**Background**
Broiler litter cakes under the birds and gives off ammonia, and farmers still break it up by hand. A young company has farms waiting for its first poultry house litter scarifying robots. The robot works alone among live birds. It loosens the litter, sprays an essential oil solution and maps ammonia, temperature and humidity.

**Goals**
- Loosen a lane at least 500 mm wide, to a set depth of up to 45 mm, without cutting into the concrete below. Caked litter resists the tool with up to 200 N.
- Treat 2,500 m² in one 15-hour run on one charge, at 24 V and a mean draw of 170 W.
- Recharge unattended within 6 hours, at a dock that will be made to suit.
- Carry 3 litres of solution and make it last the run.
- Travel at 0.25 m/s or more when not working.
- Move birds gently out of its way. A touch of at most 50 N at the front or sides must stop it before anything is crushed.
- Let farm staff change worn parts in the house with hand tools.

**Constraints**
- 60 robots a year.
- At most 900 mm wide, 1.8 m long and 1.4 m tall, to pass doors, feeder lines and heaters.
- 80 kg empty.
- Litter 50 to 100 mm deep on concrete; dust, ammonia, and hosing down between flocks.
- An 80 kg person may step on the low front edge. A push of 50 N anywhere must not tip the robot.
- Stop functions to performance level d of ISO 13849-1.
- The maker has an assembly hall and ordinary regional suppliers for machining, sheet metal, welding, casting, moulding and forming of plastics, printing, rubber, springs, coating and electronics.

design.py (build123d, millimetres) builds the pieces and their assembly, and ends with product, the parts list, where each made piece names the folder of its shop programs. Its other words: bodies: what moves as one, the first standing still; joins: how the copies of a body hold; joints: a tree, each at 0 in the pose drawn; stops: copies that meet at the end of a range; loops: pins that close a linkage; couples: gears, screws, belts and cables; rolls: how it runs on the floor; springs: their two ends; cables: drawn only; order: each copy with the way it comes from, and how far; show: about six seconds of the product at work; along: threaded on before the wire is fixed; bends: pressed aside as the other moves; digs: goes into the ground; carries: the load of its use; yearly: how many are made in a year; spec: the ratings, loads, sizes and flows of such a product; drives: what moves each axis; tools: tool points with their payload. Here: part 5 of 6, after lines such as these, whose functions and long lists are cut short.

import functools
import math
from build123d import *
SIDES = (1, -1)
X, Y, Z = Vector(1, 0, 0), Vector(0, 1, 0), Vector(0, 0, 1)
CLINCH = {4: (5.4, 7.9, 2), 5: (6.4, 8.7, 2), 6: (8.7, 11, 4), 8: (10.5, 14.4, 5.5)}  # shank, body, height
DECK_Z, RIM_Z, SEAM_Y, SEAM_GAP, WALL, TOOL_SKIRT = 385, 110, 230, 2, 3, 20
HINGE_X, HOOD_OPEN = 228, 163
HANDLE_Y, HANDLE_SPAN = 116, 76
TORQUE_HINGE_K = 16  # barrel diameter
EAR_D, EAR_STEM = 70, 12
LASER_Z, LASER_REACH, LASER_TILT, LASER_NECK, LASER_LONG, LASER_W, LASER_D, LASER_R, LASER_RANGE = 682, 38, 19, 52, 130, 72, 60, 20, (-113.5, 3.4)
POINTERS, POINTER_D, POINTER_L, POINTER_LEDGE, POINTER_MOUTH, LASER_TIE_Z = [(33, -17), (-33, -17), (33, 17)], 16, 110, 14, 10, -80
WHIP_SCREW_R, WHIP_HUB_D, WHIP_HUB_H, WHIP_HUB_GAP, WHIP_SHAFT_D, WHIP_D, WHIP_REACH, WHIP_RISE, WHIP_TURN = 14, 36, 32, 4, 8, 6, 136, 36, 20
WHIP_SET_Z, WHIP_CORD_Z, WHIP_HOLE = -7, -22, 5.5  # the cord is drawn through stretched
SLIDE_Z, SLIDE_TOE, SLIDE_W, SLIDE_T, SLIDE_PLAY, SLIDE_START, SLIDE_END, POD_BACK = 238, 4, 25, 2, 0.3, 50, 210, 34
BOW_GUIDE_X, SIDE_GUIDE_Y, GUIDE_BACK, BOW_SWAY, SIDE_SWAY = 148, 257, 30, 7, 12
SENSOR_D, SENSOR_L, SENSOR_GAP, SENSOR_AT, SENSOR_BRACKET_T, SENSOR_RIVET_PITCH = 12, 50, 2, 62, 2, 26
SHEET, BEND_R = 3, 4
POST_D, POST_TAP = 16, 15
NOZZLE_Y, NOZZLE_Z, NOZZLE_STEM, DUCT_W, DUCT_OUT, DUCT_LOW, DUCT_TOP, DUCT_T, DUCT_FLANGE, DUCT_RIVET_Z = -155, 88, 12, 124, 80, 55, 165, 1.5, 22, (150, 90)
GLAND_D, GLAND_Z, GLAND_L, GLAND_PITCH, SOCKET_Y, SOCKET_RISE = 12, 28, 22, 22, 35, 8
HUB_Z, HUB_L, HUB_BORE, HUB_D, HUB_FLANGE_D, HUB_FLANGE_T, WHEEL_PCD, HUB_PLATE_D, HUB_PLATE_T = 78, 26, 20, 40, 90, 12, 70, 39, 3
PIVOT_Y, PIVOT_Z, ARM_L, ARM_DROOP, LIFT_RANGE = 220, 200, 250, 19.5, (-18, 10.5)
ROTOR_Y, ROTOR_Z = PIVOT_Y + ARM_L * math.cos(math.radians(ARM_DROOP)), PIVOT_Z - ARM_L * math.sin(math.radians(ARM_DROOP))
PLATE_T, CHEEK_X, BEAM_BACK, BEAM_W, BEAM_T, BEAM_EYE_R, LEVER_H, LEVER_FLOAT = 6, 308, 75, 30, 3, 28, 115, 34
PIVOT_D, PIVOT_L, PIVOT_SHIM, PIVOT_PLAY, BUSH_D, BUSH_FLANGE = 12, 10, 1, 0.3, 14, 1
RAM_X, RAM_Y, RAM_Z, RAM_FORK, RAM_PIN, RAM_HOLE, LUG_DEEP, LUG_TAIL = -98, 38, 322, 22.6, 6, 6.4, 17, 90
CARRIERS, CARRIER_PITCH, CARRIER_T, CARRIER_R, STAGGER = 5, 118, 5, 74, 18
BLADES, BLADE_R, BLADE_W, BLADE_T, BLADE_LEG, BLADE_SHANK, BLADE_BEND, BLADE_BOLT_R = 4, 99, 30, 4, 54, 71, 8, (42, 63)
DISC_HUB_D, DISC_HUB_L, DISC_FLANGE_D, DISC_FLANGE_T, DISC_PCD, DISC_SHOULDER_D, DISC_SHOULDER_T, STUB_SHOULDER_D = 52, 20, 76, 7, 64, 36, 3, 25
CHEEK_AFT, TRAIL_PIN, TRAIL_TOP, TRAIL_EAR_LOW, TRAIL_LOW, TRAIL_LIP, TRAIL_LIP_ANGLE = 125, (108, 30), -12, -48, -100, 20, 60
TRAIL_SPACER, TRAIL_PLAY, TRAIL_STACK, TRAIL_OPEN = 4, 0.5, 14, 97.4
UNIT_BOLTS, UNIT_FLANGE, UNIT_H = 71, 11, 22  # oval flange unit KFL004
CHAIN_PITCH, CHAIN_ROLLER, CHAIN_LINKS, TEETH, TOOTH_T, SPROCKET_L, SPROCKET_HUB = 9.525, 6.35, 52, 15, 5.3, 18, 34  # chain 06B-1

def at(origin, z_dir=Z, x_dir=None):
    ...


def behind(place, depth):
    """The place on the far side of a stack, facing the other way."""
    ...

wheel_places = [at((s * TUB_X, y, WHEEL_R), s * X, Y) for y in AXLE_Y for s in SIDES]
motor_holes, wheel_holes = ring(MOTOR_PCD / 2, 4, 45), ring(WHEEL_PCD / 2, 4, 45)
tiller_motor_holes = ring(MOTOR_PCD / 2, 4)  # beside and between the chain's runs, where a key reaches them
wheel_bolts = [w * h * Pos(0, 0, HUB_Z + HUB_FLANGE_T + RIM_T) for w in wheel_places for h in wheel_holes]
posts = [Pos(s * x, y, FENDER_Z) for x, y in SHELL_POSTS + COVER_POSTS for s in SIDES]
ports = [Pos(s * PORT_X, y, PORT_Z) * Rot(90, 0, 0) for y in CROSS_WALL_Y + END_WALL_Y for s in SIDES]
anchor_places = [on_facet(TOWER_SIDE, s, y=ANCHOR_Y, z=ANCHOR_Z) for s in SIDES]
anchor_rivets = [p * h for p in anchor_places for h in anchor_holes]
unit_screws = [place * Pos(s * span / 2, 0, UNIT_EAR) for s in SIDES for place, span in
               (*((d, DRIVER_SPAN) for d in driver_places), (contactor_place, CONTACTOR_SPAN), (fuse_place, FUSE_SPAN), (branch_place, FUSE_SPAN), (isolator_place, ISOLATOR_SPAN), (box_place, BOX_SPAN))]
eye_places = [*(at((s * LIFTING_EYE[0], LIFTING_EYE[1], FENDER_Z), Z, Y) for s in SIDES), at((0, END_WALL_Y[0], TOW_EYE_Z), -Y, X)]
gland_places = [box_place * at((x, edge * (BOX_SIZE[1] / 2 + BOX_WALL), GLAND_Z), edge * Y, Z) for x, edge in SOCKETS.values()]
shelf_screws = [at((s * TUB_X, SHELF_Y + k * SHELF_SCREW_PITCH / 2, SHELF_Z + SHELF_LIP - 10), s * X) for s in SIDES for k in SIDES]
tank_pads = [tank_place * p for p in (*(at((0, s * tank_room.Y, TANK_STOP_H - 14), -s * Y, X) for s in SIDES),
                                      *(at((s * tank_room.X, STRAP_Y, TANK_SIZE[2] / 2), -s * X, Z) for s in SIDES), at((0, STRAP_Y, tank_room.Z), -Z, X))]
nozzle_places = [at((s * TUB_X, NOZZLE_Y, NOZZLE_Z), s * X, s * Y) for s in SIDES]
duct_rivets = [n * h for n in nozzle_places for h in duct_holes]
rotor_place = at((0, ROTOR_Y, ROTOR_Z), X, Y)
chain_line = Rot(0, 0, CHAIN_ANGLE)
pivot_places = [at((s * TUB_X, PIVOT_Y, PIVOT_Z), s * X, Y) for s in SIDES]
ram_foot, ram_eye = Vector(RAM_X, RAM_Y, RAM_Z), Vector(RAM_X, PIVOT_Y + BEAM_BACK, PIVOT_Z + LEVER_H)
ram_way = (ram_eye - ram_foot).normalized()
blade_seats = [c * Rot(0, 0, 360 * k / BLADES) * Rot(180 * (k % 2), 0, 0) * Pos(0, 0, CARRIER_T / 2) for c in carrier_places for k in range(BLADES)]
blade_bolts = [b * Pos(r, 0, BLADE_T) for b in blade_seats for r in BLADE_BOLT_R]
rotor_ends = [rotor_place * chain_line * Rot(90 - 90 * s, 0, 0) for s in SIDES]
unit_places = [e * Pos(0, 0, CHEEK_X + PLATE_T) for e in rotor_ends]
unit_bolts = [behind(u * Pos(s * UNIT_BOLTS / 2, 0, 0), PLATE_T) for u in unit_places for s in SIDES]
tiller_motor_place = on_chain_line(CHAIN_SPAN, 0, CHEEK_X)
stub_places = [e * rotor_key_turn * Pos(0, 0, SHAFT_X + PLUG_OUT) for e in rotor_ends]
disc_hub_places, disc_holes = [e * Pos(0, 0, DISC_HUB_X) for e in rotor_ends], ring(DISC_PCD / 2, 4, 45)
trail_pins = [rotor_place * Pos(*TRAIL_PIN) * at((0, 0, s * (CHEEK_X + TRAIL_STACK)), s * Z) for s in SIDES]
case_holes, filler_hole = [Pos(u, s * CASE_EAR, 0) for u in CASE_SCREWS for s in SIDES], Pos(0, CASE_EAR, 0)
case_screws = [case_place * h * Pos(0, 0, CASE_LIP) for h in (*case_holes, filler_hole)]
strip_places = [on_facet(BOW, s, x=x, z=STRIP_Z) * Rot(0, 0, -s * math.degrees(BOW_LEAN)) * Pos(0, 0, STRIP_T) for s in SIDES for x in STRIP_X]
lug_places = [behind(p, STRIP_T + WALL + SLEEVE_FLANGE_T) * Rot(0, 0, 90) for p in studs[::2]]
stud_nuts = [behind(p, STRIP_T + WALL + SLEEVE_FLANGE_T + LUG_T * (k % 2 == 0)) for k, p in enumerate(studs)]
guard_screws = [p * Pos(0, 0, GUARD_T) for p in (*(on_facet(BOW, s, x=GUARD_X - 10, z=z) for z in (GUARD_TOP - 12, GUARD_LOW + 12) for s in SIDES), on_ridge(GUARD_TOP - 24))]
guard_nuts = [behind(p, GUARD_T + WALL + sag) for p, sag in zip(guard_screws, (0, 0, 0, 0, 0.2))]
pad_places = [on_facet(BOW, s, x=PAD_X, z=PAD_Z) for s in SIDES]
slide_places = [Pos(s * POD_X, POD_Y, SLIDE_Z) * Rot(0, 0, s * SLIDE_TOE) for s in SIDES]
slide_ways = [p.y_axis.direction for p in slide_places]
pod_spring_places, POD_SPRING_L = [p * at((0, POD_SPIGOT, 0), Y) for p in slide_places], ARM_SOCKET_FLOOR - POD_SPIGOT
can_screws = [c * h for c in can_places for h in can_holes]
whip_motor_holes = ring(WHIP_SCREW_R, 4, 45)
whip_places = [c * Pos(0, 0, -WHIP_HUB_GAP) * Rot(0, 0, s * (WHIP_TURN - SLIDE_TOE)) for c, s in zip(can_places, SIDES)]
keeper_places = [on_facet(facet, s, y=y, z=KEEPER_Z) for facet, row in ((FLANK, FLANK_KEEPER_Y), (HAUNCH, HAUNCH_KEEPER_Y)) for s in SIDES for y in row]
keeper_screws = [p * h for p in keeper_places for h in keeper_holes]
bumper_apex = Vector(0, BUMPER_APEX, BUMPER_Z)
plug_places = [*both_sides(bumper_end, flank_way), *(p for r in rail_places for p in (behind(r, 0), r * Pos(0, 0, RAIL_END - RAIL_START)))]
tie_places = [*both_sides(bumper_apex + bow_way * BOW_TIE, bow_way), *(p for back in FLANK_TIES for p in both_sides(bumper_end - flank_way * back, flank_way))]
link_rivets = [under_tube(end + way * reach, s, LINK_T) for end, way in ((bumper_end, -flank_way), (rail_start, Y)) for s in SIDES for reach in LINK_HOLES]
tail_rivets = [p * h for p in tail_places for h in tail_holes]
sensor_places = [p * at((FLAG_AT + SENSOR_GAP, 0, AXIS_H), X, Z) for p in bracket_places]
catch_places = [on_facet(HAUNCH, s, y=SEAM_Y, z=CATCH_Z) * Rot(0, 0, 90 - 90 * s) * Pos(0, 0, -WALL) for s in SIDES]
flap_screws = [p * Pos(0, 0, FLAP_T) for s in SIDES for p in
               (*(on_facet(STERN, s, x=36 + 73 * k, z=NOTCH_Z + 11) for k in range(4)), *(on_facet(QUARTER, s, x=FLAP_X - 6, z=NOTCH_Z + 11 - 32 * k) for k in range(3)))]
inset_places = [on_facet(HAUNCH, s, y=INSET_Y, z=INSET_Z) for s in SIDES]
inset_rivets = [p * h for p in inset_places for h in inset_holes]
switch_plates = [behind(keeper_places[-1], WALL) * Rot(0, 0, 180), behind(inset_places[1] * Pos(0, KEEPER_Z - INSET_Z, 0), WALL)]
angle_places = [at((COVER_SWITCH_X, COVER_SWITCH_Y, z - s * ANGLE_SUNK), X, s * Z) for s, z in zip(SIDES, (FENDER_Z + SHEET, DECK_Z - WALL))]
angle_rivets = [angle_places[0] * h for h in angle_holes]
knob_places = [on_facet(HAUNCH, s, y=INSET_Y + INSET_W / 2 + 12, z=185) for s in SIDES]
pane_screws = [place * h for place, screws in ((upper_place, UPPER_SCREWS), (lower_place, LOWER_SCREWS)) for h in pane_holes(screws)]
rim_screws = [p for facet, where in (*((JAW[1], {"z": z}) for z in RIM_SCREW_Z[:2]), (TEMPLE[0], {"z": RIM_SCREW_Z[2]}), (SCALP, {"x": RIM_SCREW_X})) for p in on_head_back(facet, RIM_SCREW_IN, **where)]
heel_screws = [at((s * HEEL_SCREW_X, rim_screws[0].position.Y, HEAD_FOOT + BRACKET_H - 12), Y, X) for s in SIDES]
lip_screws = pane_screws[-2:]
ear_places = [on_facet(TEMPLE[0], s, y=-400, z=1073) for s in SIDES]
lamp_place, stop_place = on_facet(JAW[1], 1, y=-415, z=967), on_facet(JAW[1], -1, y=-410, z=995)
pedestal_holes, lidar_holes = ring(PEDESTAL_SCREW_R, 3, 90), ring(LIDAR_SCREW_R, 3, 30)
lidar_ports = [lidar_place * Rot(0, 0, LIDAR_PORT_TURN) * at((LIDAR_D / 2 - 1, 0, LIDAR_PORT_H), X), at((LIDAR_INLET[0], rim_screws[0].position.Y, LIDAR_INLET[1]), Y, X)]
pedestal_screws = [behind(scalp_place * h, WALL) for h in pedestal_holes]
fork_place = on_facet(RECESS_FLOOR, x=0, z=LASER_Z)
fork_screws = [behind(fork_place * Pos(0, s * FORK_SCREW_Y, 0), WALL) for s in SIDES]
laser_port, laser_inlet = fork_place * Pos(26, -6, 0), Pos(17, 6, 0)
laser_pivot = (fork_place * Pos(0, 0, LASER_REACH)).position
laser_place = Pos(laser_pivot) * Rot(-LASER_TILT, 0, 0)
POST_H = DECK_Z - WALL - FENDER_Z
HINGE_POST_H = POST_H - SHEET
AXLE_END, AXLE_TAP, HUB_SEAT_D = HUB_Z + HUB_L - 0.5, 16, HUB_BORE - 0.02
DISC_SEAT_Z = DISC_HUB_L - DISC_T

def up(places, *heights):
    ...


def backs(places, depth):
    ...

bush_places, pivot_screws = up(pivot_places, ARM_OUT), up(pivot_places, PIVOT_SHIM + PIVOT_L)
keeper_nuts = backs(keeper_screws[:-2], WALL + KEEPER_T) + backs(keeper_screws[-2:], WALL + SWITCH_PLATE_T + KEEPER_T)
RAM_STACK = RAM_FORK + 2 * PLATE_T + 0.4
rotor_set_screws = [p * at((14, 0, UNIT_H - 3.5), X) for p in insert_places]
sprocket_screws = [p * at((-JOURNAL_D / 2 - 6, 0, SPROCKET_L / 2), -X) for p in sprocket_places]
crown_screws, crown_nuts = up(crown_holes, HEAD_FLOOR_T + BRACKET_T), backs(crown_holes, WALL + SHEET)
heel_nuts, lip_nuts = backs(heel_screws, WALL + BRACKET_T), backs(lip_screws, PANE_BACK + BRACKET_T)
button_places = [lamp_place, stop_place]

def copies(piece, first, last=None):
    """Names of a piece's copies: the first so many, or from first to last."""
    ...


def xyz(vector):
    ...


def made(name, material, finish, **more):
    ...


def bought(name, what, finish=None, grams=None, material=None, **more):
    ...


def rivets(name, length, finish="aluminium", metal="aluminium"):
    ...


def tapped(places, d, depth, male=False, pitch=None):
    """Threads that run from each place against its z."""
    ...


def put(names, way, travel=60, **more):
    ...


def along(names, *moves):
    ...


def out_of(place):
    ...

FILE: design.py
def fit(piece, places, travel=30, first=1):
    """Steps that bring each copy in along its place's z; those that come the same way share a step."""
    ways = {}
    for number, place in enumerate(places, first):
        ways.setdefault(tuple(xyz(out_of(place))), []).append(f"{piece}-{number}")
    return [put(names, way, travel) for way, names in ways.items()]


def group(name, *steps):
    return {"group": name, "steps": list(steps)}


def start(*names):
    return {"put": list(names)}


WHEELS = ["front left wheel", "front right wheel", "rear left wheel", "rear right wheel"]
WHIPS, PODS, DISCS = (["left " + part, "right " + part] for part in ("whip", "pod", "disc"))
HOSES = {"Suction hose": ("Suction lance-1", "Dosing pump-1"), "Left nozzle hose": ("Hose fork-1", "Nozzle-1"), "Right nozzle hose": ("Hose fork-1", "Nozzle-2")}
ALUMINIUM_SHEET, ALUMINIUM_BAR, STEEL, STAINLESS = "aluminium 5052-H32", "aluminium 6061-T6", "mild steel S235", "stainless steel 304"
WHITE, BLACK, RED = "#eeece8 plastic", "#1b1c1e plastic", "#a5281f paint"
WHEEL_DRIVE = "brushless planetary gear motor 24 V 70 W, 150:1, 20 rpm, 24 N m, with spring brake and encoder, IP65"
TILLER_DRIVE = "brushless planetary gear motor 24 V 250 W, 35:1, 86 rpm, 24.5 N m, with Hall sensors, IP65"
WHIP_DRIVE = "planetary gear motor 36 mm, 24 V, 110 rpm, 0.9 N m at 1 A"
ACTUATOR = "electric linear actuator 24 V, 750 N, 10 mm/s, IP66, with potentiometer, ordered with its end switches and stops at a stroke of 57 and a two-pole position switch that is closed from 22 on"
FLANGE_UNIT, HINGE, WHEEL = "stainless oval flanged bearing unit KFL004, shaft 20, bolts 71 apart", "torque hinge 60 x 60, left, 4 N m, for M6", "wheel 11 x 4.00-5, lug tyre on a dished steel rim"

pieces = {}

for entry in (
    *(made(name, "ABS", WHITE) for name in ("Front shell", "Hood", "Deck cover", "Tower front", "Tower back", "Head", "Head back", "Head rim")),
    made("Flap", "silicone", "clear"), made("Flank inset", "ABS", BLACK), made("Tank", "HDPE", "white plastic"),
    *(made(name, "rubber EPDM", "black rubber") for name in ("Pedestal gasket", "Case gasket", "Upper pane gasket", "Lower pane gasket")), *(made(name, "foam", "white rubber") for name in ("Head gasket", "Box gasket", "Floor gasket")),
    *(made(name, "PA12", BLACK) for name in ("Lidar pedestal", "Lidar cap", "Laser housing", "Left whip arm", "Right whip arm", "Left arm socket", "Right arm socket", "Pod head", "Chain case")),
    made("Board box", "PA12", "black paint"), *(made(name, "PA12", WHITE) for name in ("Head floor", "Lower bezel")), made("Pod slide", "aluminium 6063-T6", "black anodised aluminium"),
    made("Trailing guard", ALUMINIUM_SHEET, "black paint"), made("Bumper link", ALUMINIUM_BAR, "black paint"),
    made("Contact guard", "ABS", BLACK), *(made(name, "acetal (POM)", BLACK) for name in ("Pod can", "Guide roller")), made("Keeper", "acetal (POM)", WHITE), made("Mist duct", ALUMINIUM_SHEET, "black paint"),
    *(made(name, "PA12", "#1d2a6b plastic") for name in ("Laser fork", "Laser link")),
    *(made(name, "acrylic", "#101114 plastic") for name in ("Upper pane", "Lower pane")), made("Nose pane", "acrylic", "#b0123a plastic"), made("Lidar window", "acrylic", "clear"),
    *(made(name, ALUMINIUM_SHEET, "aluminium") for name in ("Tub", "End wall", "Cross wall", "Ram lug", "Mast", "Deck plate", "Shelf", "Tank strap", "Head bracket", "Tower anchor", "Bow outrigger", "Side outrigger",
                                                            "Guide plate", "Sensor bracket", "Switch plate", "Switch angle", "Deck hinge plate", "Hood hinge plate", "Board lid")),
    *(made(name, ALUMINIUM_SHEET, RED) for name in ("Shroud", "Swing arm", "Lift lever")), made("Beam", "aluminium 6063-T6", RED),
    made("Cheek", ALUMINIUM_SHEET, RED, threads=tapped([chain_line * h * Pos(0, 0, PLATE_T) for h in case_holes], 4, PLATE_T)),
    made("Slot filler", ALUMINIUM_SHEET, "aluminium", threads=tapped([filler_hole * Pos(0, 0, PLATE_T)], 4, PLATE_T)),
    *(made(name, ALUMINIUM_BAR, "#eeece8 paint") for name in ("Front bumper", "Side rail")),
    *(made(name, STAINLESS, "stainless steel") for name in ("Bumper tail", "Bumper spring", "Pod spring", "Contact strip", "Hub plate")),
    *(made(name, ALUMINIUM_BAR, "aluminium") for name in ("Axle housing", "Bearing spacer", "Inner spacer")),
    *(made(name, ALUMINIUM_BAR, "aluminium", threads=tapped([Rot(180, 0, 0), Pos(0, 0, high)], 6, POST_TAP)) for name, high in (("Post", POST_H), ("Hinge post", HINGE_POST_H))),
    made("Hub", ALUMINIUM_BAR, "aluminium", threads=tapped(up(wheel_holes, HUB_FLANGE_T), 8, HUB_FLANGE_T)),
    made("Disc hub", ALUMINIUM_BAR, "aluminium", threads=tapped(up(disc_holes, DISC_SEAT_Z), 5, DISC_FLANGE_T)),
    made("Whip hub", ALUMINIUM_BAR, "aluminium", threads=tapped([at((0, WHIP_HUB_D / 2, WHIP_SET_Z), Y)], 4, (WHIP_HUB_D - WHIP_SHAFT_D) / 2)),
    made("Axle", "stainless steel 303", "stainless steel", threads=tapped([Pos(0, 0, AXLE_END)], 8, AXLE_TAP)),
    *(made(name, STEEL, "dark grey paint") for name in ("Rotor tube", "Rotor stub", "Carrier", "Floor disc")), made("Blade", "steel C45", "black paint"),
    made("Control board", "FR4", "green"), made("Floor rib", ALUMINIUM_SHEET, "aluminium"),

    bought("Wheel reducer", WHEEL_DRIVE, "aluminium", 850, "steel", threads=tapped(motor_holes, 5, 12)), bought("Wheel motor", WHEEL_DRIVE, "black paint", 700, "steel"),
    bought("Wheel brake", WHEEL_DRIVE, "zinc steel", 260, "steel"), bought("Wheel encoder", WHEEL_DRIVE, BLACK, 30, "ABS"), bought("Wheel drive shaft", WHEEL_DRIVE, "bright steel", 70, "steel"),
    bought("Tiller reducer", TILLER_DRIVE, "aluminium", 1500, "steel", threads=tapped(tiller_motor_holes, 6, 12)), bought("Tiller motor", TILLER_DRIVE, "black paint", 1500, "steel"),
    bought("Tiller drive shaft", TILLER_DRIVE, "bright steel", 150, "steel"),
    bought("Whip motor", WHIP_DRIVE, "zinc steel", 340, "steel", threads=tapped(backs(whip_motor_holes, 0), 3, 8)), bought("Whip motor shaft", WHIP_DRIVE, "bright steel", 14, "steel"),
    bought("Lift actuator", ACTUATOR, "aluminium", 720, "aluminium"), bought("Lift actuator rod", ACTUATOR, "chrome", 280, "stainless steel"),
    bought("Tyre", WHEEL, "black rubber", 1150, "rubber NR"), bought("Rim", WHEEL, "#26282a paint", 620, "steel"),
    bought("Bearing outer ring", "BEARING 6005"), bought("Bearing inner ring", "BEARING 6005"), bought("Disc bearing outer ring", "BEARING 6004"), bought("Disc bearing inner ring", "BEARING 6004"),
    bought("Flange bearing", FLANGE_UNIT, "stainless steel", 190, "stainless steel"),
    bought("Flange bearing insert", FLANGE_UNIT, "bright steel", 50, "stainless steel", threads=tapped([at((14, 0, UNIT_H - 3.5), X)], 5, 4)),
    bought("Bore circlip", "internal circlip DIN 472 47 x 1.75", "blackened steel", 7, "spring steel", flexible=True),
    bought("Shaft circlip", "external circlip DIN 471 25 x 1.2", "blackened steel", 2, "spring steel", flexible=True),
    bought("Disc circlip", "internal circlip DIN 472 42 x 1.75", "blackened steel", 5, "spring steel", flexible=True),
    bought("Journal circlip", "shaft circlip DIN 471 20 x 1.2, groove 19 x 1.3", "blackened steel", 1.3, "spring steel", flexible=True),
    bought("Shaft seal", "radial shaft seal 30 x 47 x 7 AS", "black rubber", 14, "rubber NBR"),
    bought("Hub key", "parallel key DIN 6885 A 6 x 6 x 20", "bright steel", 5, "steel C45"), bought("Rotor key", "parallel key DIN 6885 A 6 x 6 x 14", "bright steel", 4, "steel C45"),
    bought("Sprocket", "chain wheel 06B-1, 15 teeth, ordered with bore 20, keyway 6, M5 set screw and its hub faced to 18 long", "blackened steel", 95, "steel C45", threads=tapped([at((-SPROCKET_HUB / 2, 0, SPROCKET_L / 2), -X)], 5, 7)),
    bought("Chain", "roller chain 06B-1, simplex, 52 pitches", "grey steel", 200, "steel"),
    bought("Pivot bush", "polymer flanged bush 12 x 14 x 9", "dark grey plastic", 1, "acetal (POM)"),
    bought("Pivot screw", "shoulder screw ISO 7379 12 x 10, M10", "stainless steel", 36, "stainless steel", threads=tapped([Pos(0, 0, -PIVOT_L)], 10, 16, male=True)),
    bought("Pivot shim", "shim ring 10 x 16 x 1, steel, DIN 988", "bright steel", 1, "steel"),
    bought("Ram pin", "shoulder screw 6 x 35, M5, hardened and zinc plated", "zinc steel", 12, "alloy steel 42CrMo4", threads=tapped([Pos(0, 0, -RAM_STACK)], 5, 9.5, male=True)),
    bought("Trail pin", "shoulder screw 6 x 14, M5, stainless", "stainless steel", 8, "stainless steel", threads=tapped([Pos(0, 0, -TRAIL_STACK)], 5, 9.5, male=True)),
    bought("Trail spacer", "spacer ring 6.4 x 14 x 4, nylon", BLACK, 0.6, "PA6"),
    bought("Eye bolt", "lifting eye bolt DIN 580 M8, stainless, 140 kg", "stainless steel", 55, "stainless steel", threads=tapped([Location()], 8, 13, male=True)),
    bought("Brake release", "brake release box 24 V 10 A, with key switch and fused inlet for a service battery, IP65", "yellow plastic", 160, "PBT-GF30 V0"),
    bought("Battery", "LiFePO4 battery pack 25.6 V 105 Ah with protection and thermistor, IP67", "#2b3a55 plastic", 18000, "ABS"),
    bought("Wheel driver", "two-channel brushless motor driver 24 V, 2 x 15 A, CAN, two-channel safe torque off and safely limited speed and torque, IP65", "black paint", 260, "aluminium"),
    bought("Tiller driver", "brushless motor driver 24 V, 30 A, CAN, two-channel safe torque off, IP65", "black paint", 260, "aluminium"),
    bought("Contactor", "sealed dc contactor 24 V coil, 80 A, with mirror contact and terminal boots", BLACK, 190, "PBT-GF30 V0"), bought("Main fuse", "MIDI fuse 60 A 32 V in its sealed holder", BLACK, 45, "PBT-GF30 V0"),
    bought("Isolator", "battery isolator switch 100 A 32 V, IP66", "red plastic", 130, "PA6-GF30 V0"),
    bought("Branch fuse box", "sealed two-way fuse box 32 V with minus bar, fuses 7.5 A and 40 A", BLACK, 70, "PBT-GF30 V0"),
    bought("Safety controller", "two-channel safety controller 24 V 2 W, PL d, CAN, twelve M12 sockets, IP67", "yellow plastic", 380, "PBT-GF30 V0"),
    bought("Lights splitter", "splitter box 24 V 2 A, six M8 sockets, with its five-core lead, IP67", BLACK, 60, "PBT-GF30 V0"),
    bought("Gland", "GLAND M12", BLACK, material="PA6"),
    bought("Gland nut", "lock nut M12 x 1.5 for a cable gland, nylon", BLACK, 1, "PA6", threads=tapped([Pos(0, 0, 5)], GLAND_D, 5, pitch=1.5)),
    bought("Charge guard", "ideal-diode charge isolator 36 V 40 A with a 30 A fuse, potted, IP67", "black paint", 150, "aluminium"),
    bought("Computer", "fanless computer 9 to 36 V, 20 W, with two CAN ports, Wi-Fi and inertial unit, IP67", "dark grey paint", 750, "aluminium"),
    bought("Dosing pump", "solenoid diaphragm metering pump 24 V 10 W, 0.04 ml a stroke, to 5 ml/min at 6 bar, FKM seals", BLACK, 330, "PP"), bought("Hose fork", "push-in Y elbow, stem 4, for two hoses of 4", BLACK, 5, "PP"),
    *(bought(name, "polyurethane hose 4 x 2.5, oil resistant, 10 bar, cut to length", "white plastic", None, "TPU", flexible=True) for name in HOSES),
    bought("Filler cap", "vented rubber filler plug 40 with pull ring", "blue rubber", 18, "rubber NBR"), bought("Tank pad", "self-adhesive foam pad 80 x 24 x 6", "black rubber", 2, "foam"),
    bought("Suction lance", "suction lance with strainer and level switch, in a rubber plug 20", "blue rubber", 30, "rubber NBR"),
    bought("Nozzle", "bulkhead misting nozzle M12 on a swivel, flat fan of 120 degrees, with anti-drip valve 4 bar, for hose of 4", "stainless steel", 40, "stainless steel 316", threads=tapped([Location()], NOZZLE_STEM, 14, male=True)),
    bought("Lidar", "2D lidar 360 degrees, 30 m, 5 V 2 W, USB", "dark grey plastic", 190, "ABS", threads=tapped(backs(lidar_holes, 0), 3, 7)),
    bought("Stereo camera", "stereo camera bar 5 V 2 W, USB, self-adhesive rim", BLACK, 90, "aluminium"), bought("Depth camera", "depth camera 5 V 2 W, USB, self-adhesive rim", BLACK, 70, "aluminium"),
    bought("Antenna", "puck antenna 70, Wi-Fi and UWB, M12 stem, sealed by its self-adhesive base", "#c9ccce plastic", 60, "ASA", threads=tapped([Location()], EAR_STEM, 14, male=True)),
    bought("Run lamp", "pilot lamp 22 mm, green LED, 24 V 0.5 W", "#12c878 plastic", 25, "PC", threads=tapped([Location()], 22, 14, male=True, pitch=1.5)),
    bought("Emergency stop", "emergency stop button 22 mm, twist to release, 2 NC, 24 V 3 A", "red plastic", 45, "PA6", threads=tapped([Location()], 22, 14, male=True, pitch=1.5)),
    bought("Stop collar", "self-adhesive collar for an emergency stop, 32.5 x 40 x 4", "yellow plastic", 2, "PC"),
    bought("Panel nut", "panel nut M22 x 1.5", BLACK, 3, "PA6", threads=tapped([Pos(0, 0, 5)], 22, 5, pitch=1.5)),
    bought("Panel seal", "flat panel seal 22 x 29 x 1", "black rubber", 0.4, "rubber EPDM"), bought("Sealing washer", "sealing washer 4 x 8 x 1", "white rubber", 0.05, "silicone"),
    bought("Status light", "red LED status bar 24 V 1 W, self-adhesive", "red plastic", 20, "PC"),
    bought("Air sensor", "ammonia, temperature and humidity sensor cartridge 24 V 0.3 W, CAN, self-adhesive", "dark grey plastic", 45, "ABS"),
    bought("Laser projector", "laser pattern projector, red, class 2, 24 V 3 W", BLACK, 180, "aluminium"), bought("Laser pointer", "laser dot module 16 mm, red, class 2, 24 V 0.3 W", "#8fa3c4 paint", 35, "aluminium"),
    bought("Bumper sensor", "fail-safe inductive sensor M12 x 1, 24 V 0.5 W, two outputs, on within 4, surely off beyond 6, IP67", "stainless steel", 30, "stainless steel",
           threads=tapped([Pos(0, 0, SENSOR_L)], SENSOR_D, SENSOR_L, male=True, pitch=1)),
    bought("Pod sensor", "fail-safe inductive sensor M12 x 1, flush, 24 V 0.5 W, two outputs, on within 1.2 of aluminium, surely off beyond 3.5, IP67", "stainless steel", 30, "stainless steel",
           threads=tapped([Pos(0, 0, SENSOR_L)], SENSOR_D, SENSOR_L, male=True, pitch=1)),
    *(bought(name, "thin nut M12 x 1, 17 across flats, 4 high", "stainless steel", 4, "stainless steel", threads=tapped([Pos(0, 0, 4)], SENSOR_D, 4, pitch=1)) for name in ("Sensor nut", "Pod sensor nut")),
    *(bought(name, "coded magnetic safety switch 26 x 36 x 13, 24 V 0.4 A, two channels, surely on within 5 and off beyond 15, M8 plug, IP67", "yellow plastic", 20, "PBT-GF30") for name in ("Hood switch", "Cover switch")),
    *(bought(name, "coded magnet 26 x 36 x 13 for the safety switch", "yellow plastic", 20, "PBT-GF30") for name in ("Hood magnet", "Cover magnet")),
    bought("Hood catch", "sealed magnetic catch 22 x 40 x 11, 40 N, for bonding", "white plastic", 30, "PA6"), bought("Catch strike", "angled strike 22 x 11 x 40 for a magnetic catch", "stainless steel", 15, "stainless steel 430"),
    bought("Hinge deck leaf", HINGE, "black paint", 101, "zinc die-cast"), bought("Hinge hood leaf", HINGE, "black paint", 83, "zinc die-cast"), bought("Hinge pin", HINGE, "stainless steel", 23, "stainless steel 303"),
    bought("Pod edge", "pressure-sensitive safety edge, moulded as a ring 62 x 98 x 60 with its lead, two channels, switches at 30 N at most within 4 and gives 8 more, IP67", "black rubber", 120, "rubber EPDM"),
    bought("Whip", "round rubber cord 6, 290 long", "black rubber", 14, "rubber EPDM"), bought("Grommet", "rubber grommet 40 x 32 x 3", "black rubber", 6, "rubber EPDM"),
    bought("Crown grommet", "split multi-hole rubber grommet 40, panel 8, for five leads of 4 and two of 3", "black rubber", 22, "rubber EPDM"), bought("Laser grommet", "rubber grommet for a 12 mm hole, 12 x 8, 3 mm panel", "black rubber", 1, "rubber EPDM"),
    bought("Lidar grommet", "split rubber grommet for a 10 mm hole, 10 x 4, 3 mm panel", "black rubber", 1, "rubber EPDM"), bought("Deck plug", "rubber blanking plug for an 8 mm hole, 3 mm panel", "black rubber", 0.5, "rubber EPDM"),
    bought("Cap O-ring", "ORING 89x2.5", "black rubber", material="rubber EPDM"), bought("Hood buffer", "rubber angle section 16 x 6, 40 long", "white rubber", 7, "rubber EPDM"),
    bought("Cable hanger", "cable hanger ring 64 x 24, self-adhesive", BLACK, 6, "PA6"),
    bought("Guide nut", "blind rivet nut M5, flat head, sheet 0.5-3, stainless", "stainless steel", 2, "stainless steel", set=True, threads=tapped([Pos(0, 0, -5)], 5, 5.5)),
    bought("Guide spacer", "spacer sleeve 5.3 x 8 x 10.5, stainless", "stainless steel", 1, "stainless steel"), bought("Guide washer", "mudguard washer 5.3 x 35 x 1.5, stainless", "stainless steel", 11, "stainless steel"),
    bought("Contact sleeve", "tinned brass shoulder washer 5.3 x 8.5 x 3, flange 16 x 1.5", "bright steel", 3, "brass C360"),
    bought("Charge lug", "crimp ring terminal M5, yellow, 4-6 mm2, tinned", "yellow plastic", 2, "copper"),
    bought("Mast nut", "self-clinching nut M8 for a hole of 10.5", "stainless steel", 5, "stainless steel", threads=tapped([Pos(0, 0, CLINCH[8][2])], 8, CLINCH[8][2] + 0.9)),
    bought("Contact stud", "STUD M5x16", "stainless steel", material="stainless steel 420"),  # harder than the strip that it is clinched into
    bought("Tube plug", "rubber tube plug 30", "black rubber", 5, "rubber EPDM"), bought("Cable tie", "cable tie 7 x 200, black", BLACK, 2, "PA6", flexible=True),
    bought("Laser tie", "cable tie 5 x 300, black", BLACK, 2, "PA6", flexible=True),
    bought("Board insert", "INSERT M3x4"), bought("Lid insert", "INSERT M4x6"), bought("Rim insert", "INSERT M4x6"), bought("Pod stop insert", "INSERT M4x6"),
    bought("Deck screw", "knurled thumb screw M6 x 16", "dark grey steel", 14, "stainless steel", threads=tapped([Location()], 6, 16, male=True)),
    bought("Hood knob", "mushroom knob 18, M5 x 12", "dark grey plastic", 5, "PA6", threads=tapped([Location()], 5, 12, male=True)),
    bought("Cover handle", "bow handle 76, M4", "aluminium", 25, "aluminium", threads=tapped([behind(Pos(s * HANDLE_SPAN / 2, 0, 0), 0) for s in SIDES], 4, 10)),
    *(rivets(name, 10) for name in ("Angle rivet", "Duct rivet", "Anchor rivet")), rivets("Bracket rivet", 14), rivets("Inset rivet", 10, "black paint"), rivets("Magnet rivet", 12, "black paint"),
    *(rivets(name, length, "grey steel", "stainless steel") for name, length in (("Tail rivet", 8), ("Guide rivet", 10), ("Link rivet", 16))),
    *(bought(name, what, "stainless steel", material="stainless steel") for what, names in {
        "ISO4762 M3x6": ["Board screw"], "ISO4762 M3x10": ["Lidar screw"], "ISO4762 M4x10": ["Case screw", "Unit screw", "Pump screw", "Computer screw", "Charge screw", "Splitter screw", "Release screw", "Pod stop screw"],
        "ISO4762 M5x8": ["Strap screw"], "ISO4762 M5x16": ["Head screw"], "ISO4762 M5x20": ["Housing screw"], "ISO4762 M5x35": ["Laser clamp screw"], "ISO4762 M6x12": ["Battery screw"], "ISO4762 M6x14": ["Post screw"],
        "ISO4762 M6x16": ["Tiller motor screw"], "ISO4762 M8x16": ["Hub screw"], "ISO7380 M3x10": ["Whip motor screw"], "ISO7380 M4x10": ["Handle screw", "Lid screw", "Head back screw"], "ISO7380 M4x12": ["Flap screw"], "ISO7380 M4x16": ["Guard screw", "Pane screw", "Keeper screw"],
        "ISO7380 M5x10": ["Deck plate screw", "Back screw", "Shelf screw", "Disc screw"], "ISO7380 M5x25": ["Guide screw", "Arm screw"], "ISO4017 M6x20": ["Blade bolt"], "ISO4017 M8x16": ["Wheel bolt"], "ISO4017 M8x12": ["Mast bolt"],
        "ISO4017 M8x30": ["Bearing bolt"], "ISO4026 M4x12": ["Whip set screw"], "ISO4026 M5x4": ["Insert set screw"], "ISO4026 M5x6": ["Sprocket set screw"],
        "TAPPING 3.5x13": ["Can screw", "Fork screw", "Pedestal screw"], "TAPPING 3.5x19": ["Link screw"], "ISO10511 M4": ["Guard nut", "Pane nut", "Switch nut", "Keeper nut", "Flap nut"], "ISO7040 M5": ["Stud nut", "Ram pin nut", "Trail pin nut", "Arm nut", "Knob nut", "Laser clamp nut"],
        "ISO7040 M6": ["Blade nut"], "ISO10642 M6x20": ["Hinge screw"], "ISO7040 M8": ["Bearing nut", "Eye nut"], "ISO7040 M10": ["Pivot nut"], "ISO4035 M12": ["Nozzle nut", "Antenna nut"],
        "CLINCH M4": ["Unit nut", "Pump nut", "Charge nut", "Splitter nut", "Bracket nut", "Release nut"], "CLINCH M5": ["Mudguard nut", "Strap nut", "Shelf nut", "Back nut", "Head nut", "Guide plate nut"], "CLINCH M6": ["Floor nut", "Hinge nut"],
        "STANDOFF M4x8": ["Mast standoff"], "STUD M4x25": ["Switch stud"], "STUD M5x12": ["Anchor pin"]}.items() for name in names),
):
    pieces.update(entry)

BLADE_COUNT = CARRIERS * BLADES
bodies = {
    "frame": [],
    **{name: [*(f"{piece}-{n}" for piece in ("Wheel drive shaft", "Axle", "Inner spacer", "Shaft circlip", "Hub key", "Hub", "Hub plate", "Hub screw", "Rim", "Tyre")),
              *copies("Bearing inner ring", 2 * n - 1, 2 * n), *copies("Wheel bolt", 4 * n - 3, 4 * n)] for n, name in enumerate(WHEELS, 1)},
    "swing frame": [*(c for piece in ("Cheek", "Swing arm", "Lift lever", "Pivot bush", "Flange bearing", "Trail pin", "Trail spacer", "Trail pin nut") for c in copies(piece, 2)),
                    *(c for piece in ("Bearing bolt", "Bearing nut", "Tiller motor screw") for c in copies(piece, 4)), *copies("Case screw", len(case_screws)),
                    "Shroud-1", "Beam-1", "Tiller reducer-1", "Tiller motor-1", "Chain-1", "Slot filler-1", "Case gasket-1", "Chain case-1", "Ram pin-2", "Ram pin nut-2"],
    "rotor": ["Rotor tube-1", "Rotor key-1", "Sprocket-1", "Sprocket set screw-1", *(c for piece in ("Rotor stub", "Disc bearing inner ring", "Journal circlip", "Flange bearing insert", "Insert set screw") for c in copies(piece, 2)),
              *copies("Carrier", CARRIERS), *copies("Blade", BLADE_COUNT), *copies("Blade bolt", len(blade_bolts)), *copies("Blade nut", len(blade_bolts))],
    **{name: [*(f"{piece}-{n}" for piece in ("Floor disc", "Disc hub", "Disc bearing outer ring", "Disc circlip")), *copies("Disc screw", 4 * n - 3, 4 * n)] for n, name in enumerate(DISCS, 1)},
    "trailing guard": ["Trailing guard-1"],
    "tiller motor shaft": ["Tiller drive shaft-1", "Sprocket-2", "Sprocket set screw-2"],
    "actuator": ["Lift actuator-1"], "actuator rod": ["Lift actuator rod-1"],
    **{name: [*(f"{piece}-{n}" for piece in ("Pod head", "Pod slide", "Pod can", "Pod edge", "Whip motor")), *copies("Can screw", 2 * n - 1, 2 * n), *copies("Whip motor screw", 4 * n - 3, 4 * n)] for n, name in enumerate(PODS, 1)},
    **{name: [f"{piece}-{n}" for piece in ("Whip motor shaft", "Whip hub", "Whip set screw", "Whip")] for n, name in enumerate(WHIPS, 1)},
    "hood": ["Hood-1", "Flap-1", "Hood magnet-1", "Switch plate-2", *(c for piece in ("Hinge hood leaf", "Hood hinge plate", "Flank inset", "Hood knob", "Knob nut", "Magnet rivet", "Catch strike") for c in copies(piece, 2)),
             *(c for piece in ("Hinge screw", "Hinge nut") for c in copies(piece, 5, 8)), *(c for piece in ("Switch stud", "Switch nut") for c in copies(piece, 3, 4)),
             *copies("Flap screw", len(flap_screws)), *copies("Flap nut", len(flap_screws)), *copies("Inset rivet", 4)],
    "bumper": ["Front bumper-1", *(c for piece in ("Side rail", "Bumper link", "Bumper tail", "Guide nut", "Guide plate", "Guide plate nut") for c in copies(piece, 2)), *copies("Link rivet", len(link_rivets)), *copies("Tube plug", len(plug_places)),
               *(c for piece in ("Tail rivet", "Guide rivet", "Guide roller", "Guide spacer", "Guide washer", "Guide screw") for c in copies(piece, 4)), *copies("Cable tie", len(tie_places))],
    "laser": ["Laser link-1", "Laser housing-1", "Link screw-1", "Laser projector-1", "Laser tie-1", *copies("Laser pointer", len(POINTERS))],
}

joins = [
    # TIG fillet welds in the chassis and the swing frame, MAG in the rotor. A comb jig spaces the plates on beam and rotor tube, and holds both journals in line.
    *([wall, "Tub-1", "weld"] for wall in copies("End wall", 2) + copies("Cross wall", 2) + ["Floor rib-1"]), *([lug, "Cross wall-2", "weld"] for lug in copies("Ram lug", 2)),
    *([c, host, "weld"] for piece, host in (("Bow outrigger", "End wall-1"), ("Bow outrigger", "Tub-1"), ("Side outrigger", "Tub-1")) for c in copies(piece, 2)),
    *([c, "Beam-1", "weld"] for piece in ("Cheek", "Swing arm", "Lift lever") for c in copies(piece, 2)), *([c, "Shroud-1", "weld"] for c in copies("Cheek", 2)),
    *([c, "Rotor tube-1", "weld"] for c in copies("Carrier", CARRIERS) + copies("Rotor stub", 2)),
    # The hoses and their fork are held by push-in collets, not by their fit
    ["Hose fork-1", "Dosing pump-1", "press"], *([f"{hose}-1", end, "press"] for hose, ends in HOSES.items() for end in ends),
    *([c, host, "press"] for piece, count, host in (
        ("Floor nut", 4, "Tub-1"), ("Mudguard nut", 4, "Tub-1"), ("Anchor pin", 2, "Tub-1"), ("Release nut", 2, "Tub-1"), ("Charge nut", 2, "End wall-1"), ("Unit nut", len(unit_screws), "Deck plate-1"),
        ("Board insert", 4, "Board box-1"), ("Lid insert", 4, "Board box-1"), ("Strap nut", 2, "Shelf-1"), ("Pump nut", 2, "Shelf-1"), ("Shelf nut", 4, "Shelf-1"), ("Filler cap", 1, "Tank-1"), ("Suction lance", 1, "Tank-1"),
        ("Back nut", 4, "Mast-1"), ("Mast standoff", 8, "Mast-1"), ("Mast nut", 4, "Mast-1"), ("Head nut", 4, "Mast-1"), ("Splitter nut", 2, "Mast-1"),
        ("Bracket nut", 4, "Head bracket-1"), ("Rim insert", len(rim_screws), "Head rim-1")) for c in copies(piece, count)),
    *([f"{piece}-{first + k}", f"{host}-{k // 2 + 1}", "press"] for k in range(4)
      for piece, first, host in (("Hinge nut", 1, "Deck hinge plate"), ("Hinge nut", 5, "Hood hinge plate"), ("Switch stud", 1, "Switch plate"), ("Switch stud", 5, "Switch angle"))),
    *([f"Bearing {which} ring-{k}", f"{host}-{(k + 1) // 2}", "press"] for k in range(1, 9) for which, host in (("outer", "Axle housing"), ("inner", "Axle"))),
    *([f"Shaft seal-{n}", f"Axle housing-{n}", "press"] for n in range(1, 5)),
    *([f"Contact stud-{k}", f"Contact strip-{(k + 1) // 2}", "press"] for k in range(1, 9)),
    *([f"{piece}-{n}", f"{host}-{n}", "press"] for n in (1, 2) for piece, host in (("Pivot bush", "Swing arm"), ("Pod edge", "Pod can"), ("Whip", "Whip hub"), ("Guide plate nut", "Guide plate"), ("Disc bearing outer ring", "Disc hub"), ("Disc bearing inner ring", "Rotor stub"))),
    *([f"Pod stop insert-{n}", f"{side} arm socket-1", "press"] for n, side in enumerate(("Left", "Right"), 1)), *([f"Pod head-{n}", f"Pod slide-{n}", "glue"] for n in (1, 2)),
    *([f"Tube plug-{k}", tube, "press"] for k, tube in enumerate(2 * ["Front bumper-1"] + 2 * ["Side rail-1"] + 2 * ["Side rail-2"], 1)),
    *([tie, "Front bumper-1", "tie"] for tie in copies("Cable tie", len(tie_places))), ["Laser tie-1", "Laser housing-1", "tie"],
    *([c, host, "glue"] for names, host in ((copies("Hood buffer", 2) + copies("Hood catch", 2), "Front shell-1"), (copies("Hood hinge plate", 2) + copies("Catch strike", 2), "Hood-1"),
                                            (copies("Cable hanger", 4), "Mast-1"), (["Switch angle-2"], "Deck cover-1"), (copies("Tank pad", 2), "Shelf-1"), (copies("Tank pad", 3, 5), "Tank strap-1")) for c in names),
    ["Status light-1", "Tower front-1", "glue"], ["Air sensor-1", "Tower front-1", "glue"], ["Nose pane-1", "Status light-1", "glue"],
    *([c, "Laser housing-1", "glue"] for c in ["Laser projector-1", *copies("Laser pointer", len(POINTERS))]),
    ["Head rim-1", "Head-1", "glue"], *([c, "Head-1", "glue"] for c in ("Stop collar-1", "Lower bezel-1", *copies("Antenna", 2))), ["Head gasket-1", "Head rim-1", "glue"], ["Box gasket-1", "Board box-1", "glue"],
    ["Floor gasket-1", "Head floor-1", "glue"], *(["Crown grommet-1", c, "press"] for c in ("Head floor-1", "Tower front-1", "Mast-1")), ["Upper pane-1", "Stereo camera-1", "glue"], ["Lower pane-1", "Depth camera-1", "glue"],
    ["Lidar window-1", "Lidar pedestal-1", "glue"], ["Cap O-ring-1", "Lidar window-1", "press"], ["Cap O-ring-1", "Lidar cap-1", "press"],
]


def hinge(name, on, moves, point, axis=X, **more):
    return {"name": name, "type": "hinge", "on": on, "moves": moves, "at": xyz(point), "axis": xyz(axis), **more}


def ram_stroke(lift):
    """How much further out the actuator's rod stands at a lift."""
    pivot = Vector(RAM_X, PIVOT_Y, PIVOT_Z)
    return (pivot + (ram_eye - pivot).rotate(Axis.X, lift) - ram_foot).length - (ram_eye - ram_foot).length


def trail_angle(lift):
    """How far the litter swings the trailing guard back at a lift."""
    pin = Vector(0, ROTOR_Y + TRAIL_PIN[0] - PIVOT_Y, ROTOR_Z + TRAIL_PIN[1] - PIVOT_Z).rotate(Axis.X, lift)
    heel = Vector(0, CHEEK_AFT - TRAIL_PIN[0], TRAIL_LOW - TRAIL_PIN[1])
    toe = heel + Vector(0, 0, -TRAIL_LIP).rotate(Axis.X, TRAIL_LIP_ANGLE)
    return next(angle for angle in range(int(TRAIL_OPEN)) if all(PIVOT_Z + pin.Z + point.rotate(Axis.X, lift + angle).Z > SHEET for point in (heel, toe)))


joints = [
    *(hinge(name, "frame", name, place.position) for name, place in zip(WHEELS, wheel_places)),
    hinge("lift", "frame", "swing frame", (0, PIVOT_Y, PIVOT_Z), range=list(LIFT_RANGE)),
    hinge("tiller motor", "swing frame", "tiller motor shaft", tiller_motor_place.position), hinge("rotor", "swing frame", "rotor", rotor_place.position),
    *(hinge(name, "rotor", name, place.position) for name, place in zip(DISCS, disc_hub_places)),
    hinge("trailing guard", "swing frame", "trailing guard", trail_pins[0].position, range=[0, TRAIL_OPEN], holds_by="load"),
    hinge("actuator swing", "frame", "actuator", ram_foot),
    {"name": "actuator stroke", "type": "slide", "on": "actuator", "moves": "actuator rod", "at": xyz(ram_eye), "axis": xyz(ram_way), "range": [math.floor(ram_stroke(LIFT_RANGE[1])), math.ceil(ram_stroke(LIFT_RANGE[0]))]},
    {"name": "bumper", "type": "slide", "on": "frame", "moves": "bumper", "at": xyz(bumper_apex), "axis": xyz(Y), "range": [0, GUIDE_BACK]},
    *({"name": name, "type": "slide", "on": "frame", "moves": name, "at": xyz(place.position), "axis": xyz(way), "range": [0, POD_BACK]} for name, place, way in zip(PODS, pod_spring_places, slide_ways)),
    *(hinge(name, pod, name, place.position, Z) for name, pod, place in zip(WHIPS, PODS, whip_places)),
    # The hood's hinges (8 N m) keep its weight (6.9 N m at most) from falling; it is pushed shut, and its two catches hold it on the buffers.
    hinge("hood", "frame", "hood", (0, SEAM_Y, DECK_Z + TORQUE_HINGE_K / 2), range=[0, HOOD_OPEN], holds_by=["Hinge deck leaf-1", "Hinge hood leaf-1"]),
    hinge("laser aim", "frame", "laser", laser_pivot, range=list(LASER_RANGE), holds_by=["Laser fork-1", "Laser link-1"]),
]


def wheel_steps(n):
    place, out = wheel_places[n - 1], out_of(wheel_places[n - 1])
    bearing = lambda k: put([f"Bearing outer ring-{k}", f"Bearing inner ring-{k}"], out)
    return [group(f"gearmotor {n}", start(*(f"Wheel {part}-{n}" for part in ("reducer", "motor", "brake", "encoder", "drive shaft")))),
            along(f"@gearmotor {n}", out * -33, *([Y * 25] if n > 2 else []), Z * 260),
            group(f"axle unit {n}", start(f"Axle housing-{n}"), bearing(2 * n - 1), put([f"Bearing spacer-{n}", f"Inner spacer-{n}"], out), bearing(2 * n), put(f"Bore circlip-{n}", out), put(f"Shaft seal-{n}", out),
                  put(f"Axle-{n}", out, 90), put(f"Shaft circlip-{n}", -out)),
            put(f"@axle unit {n}", out, 150), put(copies("Housing screw", 4 * n - 3, 4 * n), out, 140), put(f"Hub key-{n}", place.x_axis.direction, 20),
            put(f"Hub-{n}", out), put(f"Hub plate-{n}", out), put(f"Hub screw-{n}", out)]


def blade_steps(n):
    seat = blade_seats[n - 1]
    aside = seat.y_axis.direction * 130
    return [put(f"Blade-{n}", seat.x_axis.direction, 100), along(copies("Blade bolt", 2 * n - 1, 2 * n), out_of(seat) * 22, aside), along(copies("Blade nut", 2 * n - 1, 2 * n), out_of(seat) * -14, aside)]


def pod_steps(n, side):
    whip, back, inward, screws = whip_places[n - 1], slide_ways[n - 1], -out_of(pad_places[n - 1]), (4 * n - 3, 4 * n)
    return [group(f"socket {n}", start(f"{side} arm socket-1"), put(f"Pod stop insert-{n}", -Z, 10), put(f"Pod sensor nut-{2 * n - 1}", slide_places[n - 1].x_axis.direction * -SIDES[n - 1], 30),
                  put(f"Pod sensor-{n}", Z), put(f"Pod sensor nut-{2 * n}", Z)),
            put(f"{side} whip arm-1", -inward), put(f"@socket {n}", inward), put(copies("Arm screw", *screws), -inward, 32), put(copies("Arm nut", *screws), inward, 9),
            group(f"can {n}", start(f"Pod can-{n}"), put(f"Pod edge-{n}", -Z, 80), put([f"Whip motor-{n}", f"Whip motor shaft-{n}"], Z, 120), put(copies("Whip motor screw", *screws), -Z), put(f"Whip hub-{n}", -Z),
                  put(f"Whip set screw-{n}", whip.y_axis.direction, 20), {"put": [f"Whip-{n}"], "in_place": "threaded"}),
            group(f"pod {n}", start(f"Pod head-{n}"), put(f"Pod slide-{n}", back, 110), put(f"@can {n}", -Z, 120), *fit("Can screw", can_screws[2 * n - 2:2 * n], first=2 * n - 1)),
            put(f"Pod spring-{n}", -back, 180), put(f"@pod {n}", -back, 140), put(f"Pod stop screw-{n}", -Z, 15)]


def disc_steps(n):
    out = out_of(rotor_ends[n - 1])
    return [group(f"disc {n}", start(f"Disc hub-{n}"), put([f"Disc bearing outer ring-{n}", f"Disc bearing inner ring-{n}"], out), put(f"Disc circlip-{n}", out), put(f"Floor disc-{n}", out),
                  put(copies("Disc screw", 4 * n - 3, 4 * n), out)),
            put(f"@disc {n}", out, 100), put(f"Journal circlip-{n}", out, 80)]


def switch_steps(n, plate, block):
    inward, pair = out_of((switch_plates + angle_places)[n - 1]), (2 * n - 1, 2 * n)
    return [group(f"switch unit {n}", start(plate), put(copies("Switch stud", *pair), -inward), put(block, inward), put(copies("Switch nut", *pair), inward)),
            put(f"@switch unit {n}", inward if n < 3 else angle_places[n - 3].x_axis.direction)]


def hinge_plate_steps(plate, first_nut):
    return [step for n in (1, 2) for nut in [first_nut + 2 * n - 2]
            for step in (group(f"{plate.lower()} {n}", start(f"{plate}-{n}"), put(copies("Hinge nut", nut, nut + 1), -Z, 10)), put(f"@{plate.lower()} {n}", -Z, 300))]


# An axle is pressed in against a sleeve under the inboard bearing's inner ring. Set screws, and screws in tapped holes and clinch nuts, go in with medium thread lock.
order = [
    start("Tub-1"), put(copies("End wall", 2) + copies("Cross wall", 2), Z, 260), put("Floor rib-1", Z, 260), put(copies("Ram lug", 2), Z, 130),
    put(copies("Bow outrigger", 2), -Y), put("Side outrigger-1", X), put("Side outrigger-2", -X), put(copies("Charge nut", 2), Y, 10),
    put(copies("Floor nut", 4) + copies("Mudguard nut", 4) + copies("Anchor pin", 2) + copies("Release nut", 2), -Z, 15), *fit("Grommet", ports, 12),
    *fit("Eye bolt", eye_places), *fit("Eye nut", backs(eye_places, 0), 15), put("Brake release-1", Z), put(copies("Release screw", 2), Z),
    put(copies("Post", len(posts) - 2) + copies("Hinge post", 2), Z), put(copies("Post screw", len(posts)), -Z),
    *(step for n in range(1, 5) for step in wheel_steps(n)),
    *fit("Nozzle", nozzle_places), *fit("Nozzle nut", backs(nozzle_places, 0)), *fit("Mist duct", nozzle_places, 150), *fit("Duct rivet", duct_rivets),
    group("rotor", start("Rotor tube-1"), *(put(f"Carrier-{k}", X if k > 2 else -X, 330) for k in (3, 2, 4, 1, 5)), *fit("Rotor stub", rotor_ends),
          *(step for n in range(1, BLADE_COUNT + 1) for step in blade_steps(n)), *disc_steps(1), *disc_steps(2)),
    group("tiller", start("Beam-1"), put("Lift lever-1", X, 430), put("Lift lever-2", -X, 230), put("Swing arm-1", X, 140), put("Swing arm-2", -X, 140), put("Cheek-1", X), put("Shroud-1", Z, 200), put("Cheek-2", -X),
          put("Trailing guard-1", Y), put(copies("Trail spacer", 2), Z), *fit("Trail pin", trail_pins), *fit("Trail pin nut", backs(trail_pins, 0), 10),
          *fit("Pivot bush", backs(bush_places, 0), 12), *fit("Bearing bolt", unit_bolts), put("@rotor", (rotor_place * chain_line).y_axis.direction, 300),
          *(put([f"Flange bearing-{n}", f"Flange bearing insert-{n}"], out_of(unit_places[n - 1])) for n in (1, 2)), *fit("Bearing nut", backs(unit_bolts, 0)), *fit("Insert set screw", rotor_set_screws, 10),
          put(["Tiller reducer-1", "Tiller motor-1", "Tiller drive shaft-1"], -X, 45), put(copies("Tiller motor screw", 4), X), put("Rotor key-1", stub_places[0].x_axis.direction, 12),
          put(copies("Sprocket", 2), X), *fit("Sprocket set screw", sprocket_screws, 10), {"put": ["Chain-1"], "in_place": "threaded"},
          put("Slot filler-1", (rotor_place * chain_line).y_axis.direction), put("Case gasket-1", X), put("Chain case-1", X), put(copies("Case screw", len(case_screws)), X)),
    put("@tiller", Y, 150), put(copies("Pivot shim", 2), Z, 90), *fit("Pivot screw", pivot_screws), *fit("Pivot nut", backs(pivot_places, 0)),

    group("sprayer", start("Shelf-1"), put(copies("Strap nut", 2) + copies("Pump nut", 2), -Z, 10), *fit("Shelf nut", backs(shelf_screws, 0), 10), *fit("Tank pad", tank_pads[:2], 10),
          put("Dosing pump-1", Z), put(copies("Pump screw", 2), Z), put("Hose fork-1", Z), put("Tank-1", Z),
          group("strap", start("Tank strap-1"), *fit("Tank pad", tank_pads[2:], 10, first=3)), put("@strap", Z, 200), put(copies("Strap screw", 2), Z), put("Filler cap-1", Z), put("Suction lance-1", Z, 180)),
    put("@sprayer", Z, 220), *fit("Shelf screw", shelf_screws), {"put": [f"{hose}-1" for hose in HOSES], "in_place": "threaded"},
    put(["Lift actuator-1", "Lift actuator rod-1"], Z, 90), put(copies("Ram pin", 2), X, 48), put(copies("Ram pin nut", 2), -X, 15),
    *(put([f"Rim-{n}", f"Tyre-{n}"], out_of(place), 120) for n, place in enumerate(wheel_places, 1)), *fit("Wheel bolt", wheel_bolts),
    *(step for n, place in enumerate(sensor_places, 1) for step in (
        put(f"Sensor bracket-{n}", Z), put(copies("Bracket rivet", 2 * n - 1, 2 * n), Z), put(f"Sensor nut-{2 * n - 1}", Z),
        along(f"Bumper sensor-{n}", Y * 30, Z * 60), along(f"Sensor nut-{2 * n}", Y * 26, Z * 60))),
    group("bumper", start("Front bumper-1"), *fit("Tube plug", plug_places[:2]), {"put": copies("Cable tie", len(tie_places)), "in_place": "tied"}, put(copies("Bumper link", 2), -Z),
          *(step for n in (1, 2) for step in (group(f"rail {n}", start(f"Guide plate-{n}"), put(f"Guide plate nut-{n}", Z, 10), put(f"Side rail-{n}", Z), put(copies("Guide rivet", 2 * n - 1, 2 * n), -Z),
                                                       *fit("Tube plug", plug_places[2 * n:2 * n + 2], first=2 * n + 1)), put(f"@rail {n}", Z))),
          put(copies("Link rivet", len(link_rivets)) + copies("Guide nut", 2), -Z), put(copies("Bumper tail", 2), Y), *fit("Tail rivet", tail_rivets)),
    put(copies("Guide roller", 4), Z), put("@bumper", Z, 400), *(put(copies(f"Guide {part}", 4), -Z, 25) for part in ("spacer", "washer", "screw")), put(copies("Bumper spring", 2), Z),
    group("mast", start("Mast-1"), put(copies("Back nut", 4) + copies("Mast nut", 4), -Y, 10), *fit("Head nut", crown_nuts, 10), put(copies("Splitter nut", 2), -X, 10),
          put(copies("Cable hanger", 2), X), put(copies("Cable hanger", 3, 4), -X), put("Lights splitter-1", X), put(copies("Splitter screw", 2), X),
          put(copies("Mast standoff", 8), Y, 12), put(["Computer-1", "Safety controller-1"], -Y), put(copies("Computer screw", 8), -Y)),
    put("@mast", Z, 230), put(copies("Mast bolt", 4), Y), put("Battery-1", Z, 330), put(copies("Battery screw", 4), Z),
    group("board box", start("Board box-1"), put(copies("Board insert", 4) + copies("Lid insert", 4), Z), put("Control board-1", Z), put(copies("Board screw", 4), Z),
          *fit("Gland", gland_places), *fit("Gland nut", backs(gland_places, 0), 7), put("Box gasket-1", Z), put("Board lid-1", Z), put(copies("Lid screw", 4), Z)),
    group("power deck", start("Deck plate-1"), put(copies("Unit nut", len(unit_screws)), -Z, 12),
          put([*copies("Wheel driver", 2), "Tiller driver-1", "Contactor-1", "Main fuse-1", "Branch fuse box-1", "Isolator-1"], Z), put("@board box", Z), put(copies("Unit screw", len(unit_screws)), Z),
          *switch_steps(3, "Switch angle-1", "Cover switch-1"), *fit("Angle rivet", angle_rivets)),
    put("@power deck", Z, 120), put(copies("Deck plate screw", 4), Z), put("Charge guard-1", -Y), put(copies("Charge screw", 2), -Y),
    group("shell", start("Front shell-1"), put("Deck plug-1", Z, 12), *switch_steps(1, "Switch plate-1", "Hood switch-1"), *fit("Keeper", backs(keeper_places, 0)), *fit("Keeper screw", keeper_screws), *fit("Keeper nut", keeper_nuts, 15),
          put(copies("Hood buffer", 2), Y), *fit("Hood catch", backs(catch_places, 0)),
          put("Contact guard-1", -Y), *(step for k, place in enumerate(strip_places, 1) for step in (
              group(f"contact {k}", start(f"Contact strip-{k}"), put(copies("Contact stud", 2 * k - 1, 2 * k), out_of(place))), put(f"@contact {k}", out_of(place), 30))),
          *fit("Guard screw", guard_screws), *fit("Guard nut", guard_nuts, 15), *fit("Contact sleeve", stud_nuts, 20), *fit("Charge lug", lug_places, 15), *fit("Stud nut", stud_nuts, 15),
          *pod_steps(1, "Left"), *pod_steps(2, "Right"),
          group("hood", start("Hood-1"), put("Flap-1", Y), *fit("Flap screw", flap_screws), *fit("Flap nut", backs(flap_screws, 0), 15), *fit("Flank inset", inset_places), *fit("Inset rivet", inset_rivets[:-2]),
                *switch_steps(2, "Switch plate-2", "Hood magnet-1"), *fit("Magnet rivet", inset_rivets[-2:]), *fit("Hood knob", knob_places), *fit("Knob nut", backs(knob_places, 0)), *hinge_plate_steps("Hood hinge plate", 5),
                *fit("Catch strike", backs(catch_places, 0))),
          put("@hood", Y, 100), *hinge_plate_steps("Deck hinge plate", 1), *(put([f"Hinge {part}-{n}" for part in ("deck leaf", "hood leaf", "pin")], Z) for n in (1, 2)), put(copies("Hinge screw", 8), Z)),
    put("@shell", Z, 950), put(copies("Deck screw", 4), Z),
    group("laser", start("Laser housing-1"), put("Laser link-1", out_of(laser_place)), put("Link screw-1", -out_of(laser_place), 150), put("Laser projector-1", -out_of(laser_place), 120),
          put(copies("Laser pointer", len(POINTERS)), out_of(laser_place), 130), {"put": ["Laser tie-1"], "in_place": "tied"},
          put("Laser fork-1", -out_of(fork_place)), put("Laser clamp screw-1", X), put("Laser clamp nut-1", -X)),
    group("tower", start("Tower front-1"), put("Status light-1", Y, 220), put("Air sensor-1", Y, 220), put("Nose pane-1", -Y), put("Laser grommet-1", out_of(laser_port)),
          put("@laser", -Y, 120), *fit("Fork screw", fork_screws, 130), *fit("Tower anchor", backs(anchor_places, 0)), *fit("Anchor rivet", anchor_rivets)),
    put("@tower", Z, 680), put("Tower back-1", Z, 620), put(copies("Back screw", 4), Y), put("Head floor-1", Z), put("Floor gasket-1", Z), put("Crown grommet-1", Z, 20),
    group("head mount", start("Head bracket-1"), *fit("Bracket nut", heel_nuts + lip_nuts, 10)), put("@head mount", Z), *fit("Head screw", crown_screws),
    group("lidar", start("Lidar pedestal-1"), put("Lidar grommet-1", out_of(lidar_ports[0]), 12), put("Lidar-1", Z), put(copies("Lidar screw", 3), -Z, 70), put("Lidar window-1", Z),
          group("cap", start("Lidar cap-1"), put("Cap O-ring-1", -Z, 10)), put("@cap", Z)),
    group("head", start("Head-1"), put("Lower bezel-1", -Y), group("rim", start("Head rim-1"), put(copies("Rim insert", len(rim_screws)), Y), put("Head gasket-1", Y)), put("@rim", Y),
          put(["Upper pane gasket-1", "Lower pane gasket-1"], Y, 30), put(["Upper pane-1", "Lower pane-1"], Y, 30), *fit("Sealing washer", pane_screws[:-2]), *fit("Pane screw", pane_screws[:-2]), *fit("Pane nut", backs(pane_screws[:-2], 0), 12),
          put(["Stereo camera-1", "Depth camera-1"], Y, 190), *fit("Antenna", ear_places), *fit("Antenna nut", backs(ear_places, 0), 15),
          *fit("Panel seal", button_places), put("Stop collar-1", out_of(stop_place)), put("Run lamp-1", out_of(lamp_place)), put("Emergency stop-1", out_of(stop_place)), *fit("Panel nut", backs(button_places, 0), 45),
          put("Pedestal gasket-1", Z), put("@lidar", Z), *fit("Pedestal screw", pedestal_screws, 180)),
    along("@head", Y * -16, Z * 80), *fit("Sealing washer", lip_screws, first=5), *fit("Pane screw", lip_screws, first=5),
    put("Head back-1", Y), put("Lidar grommet-2", Y, 12), put(copies("Head back screw", len(rim_screws + heel_screws)), Y),
    group("cover", start("Deck cover-1"), put("Cover handle-1", Z), put(copies("Handle screw", 2), -Z), *switch_steps(4, "Switch angle-2", "Cover magnet-1")), put("@cover", Z, 120), put(copies("Deck screw", 5, 8), Z),
]


def cable(d, *way, finish="black rubber", ends_on="frame", last=2):
    """A lead along the corners of its way, with round bends; the last so many corners move with the body that it ends on."""
    way = [p.position if isinstance(p, Location) else Vector(p) for p in way]
    legs = [b - a for a, b in zip(way, way[1:])]
    body = lambda k: ends_on if k >= len(way) - last else "frame"
    through = [["frame", way[0], legs[0]]]
    for k, (before, after) in enumerate(zip(legs, legs[1:]), 1):
        reach = min(4 * d * math.tan(math.radians(before.get_angle(after) / 2)), before.length * (0.95 if k == 1 else 0.48), after.length * (0.95 if k == len(legs) - 1 else 0.48))
        through += [[body(k), way[k] - before.normalized() * reach, before], [body(k), way[k] + after.normalized() * reach, after]]
    through.append([ends_on, way[-1], legs[-1]])
    return {"d": d, "finish": finish, "through": [[on, xyz(point), xyz(heading.normalized())] for on, point, heading in through]}


def off(place, *steps):
    """Points along a place's z."""
    return [(place * Pos(0, 0, z)).position for z in steps]
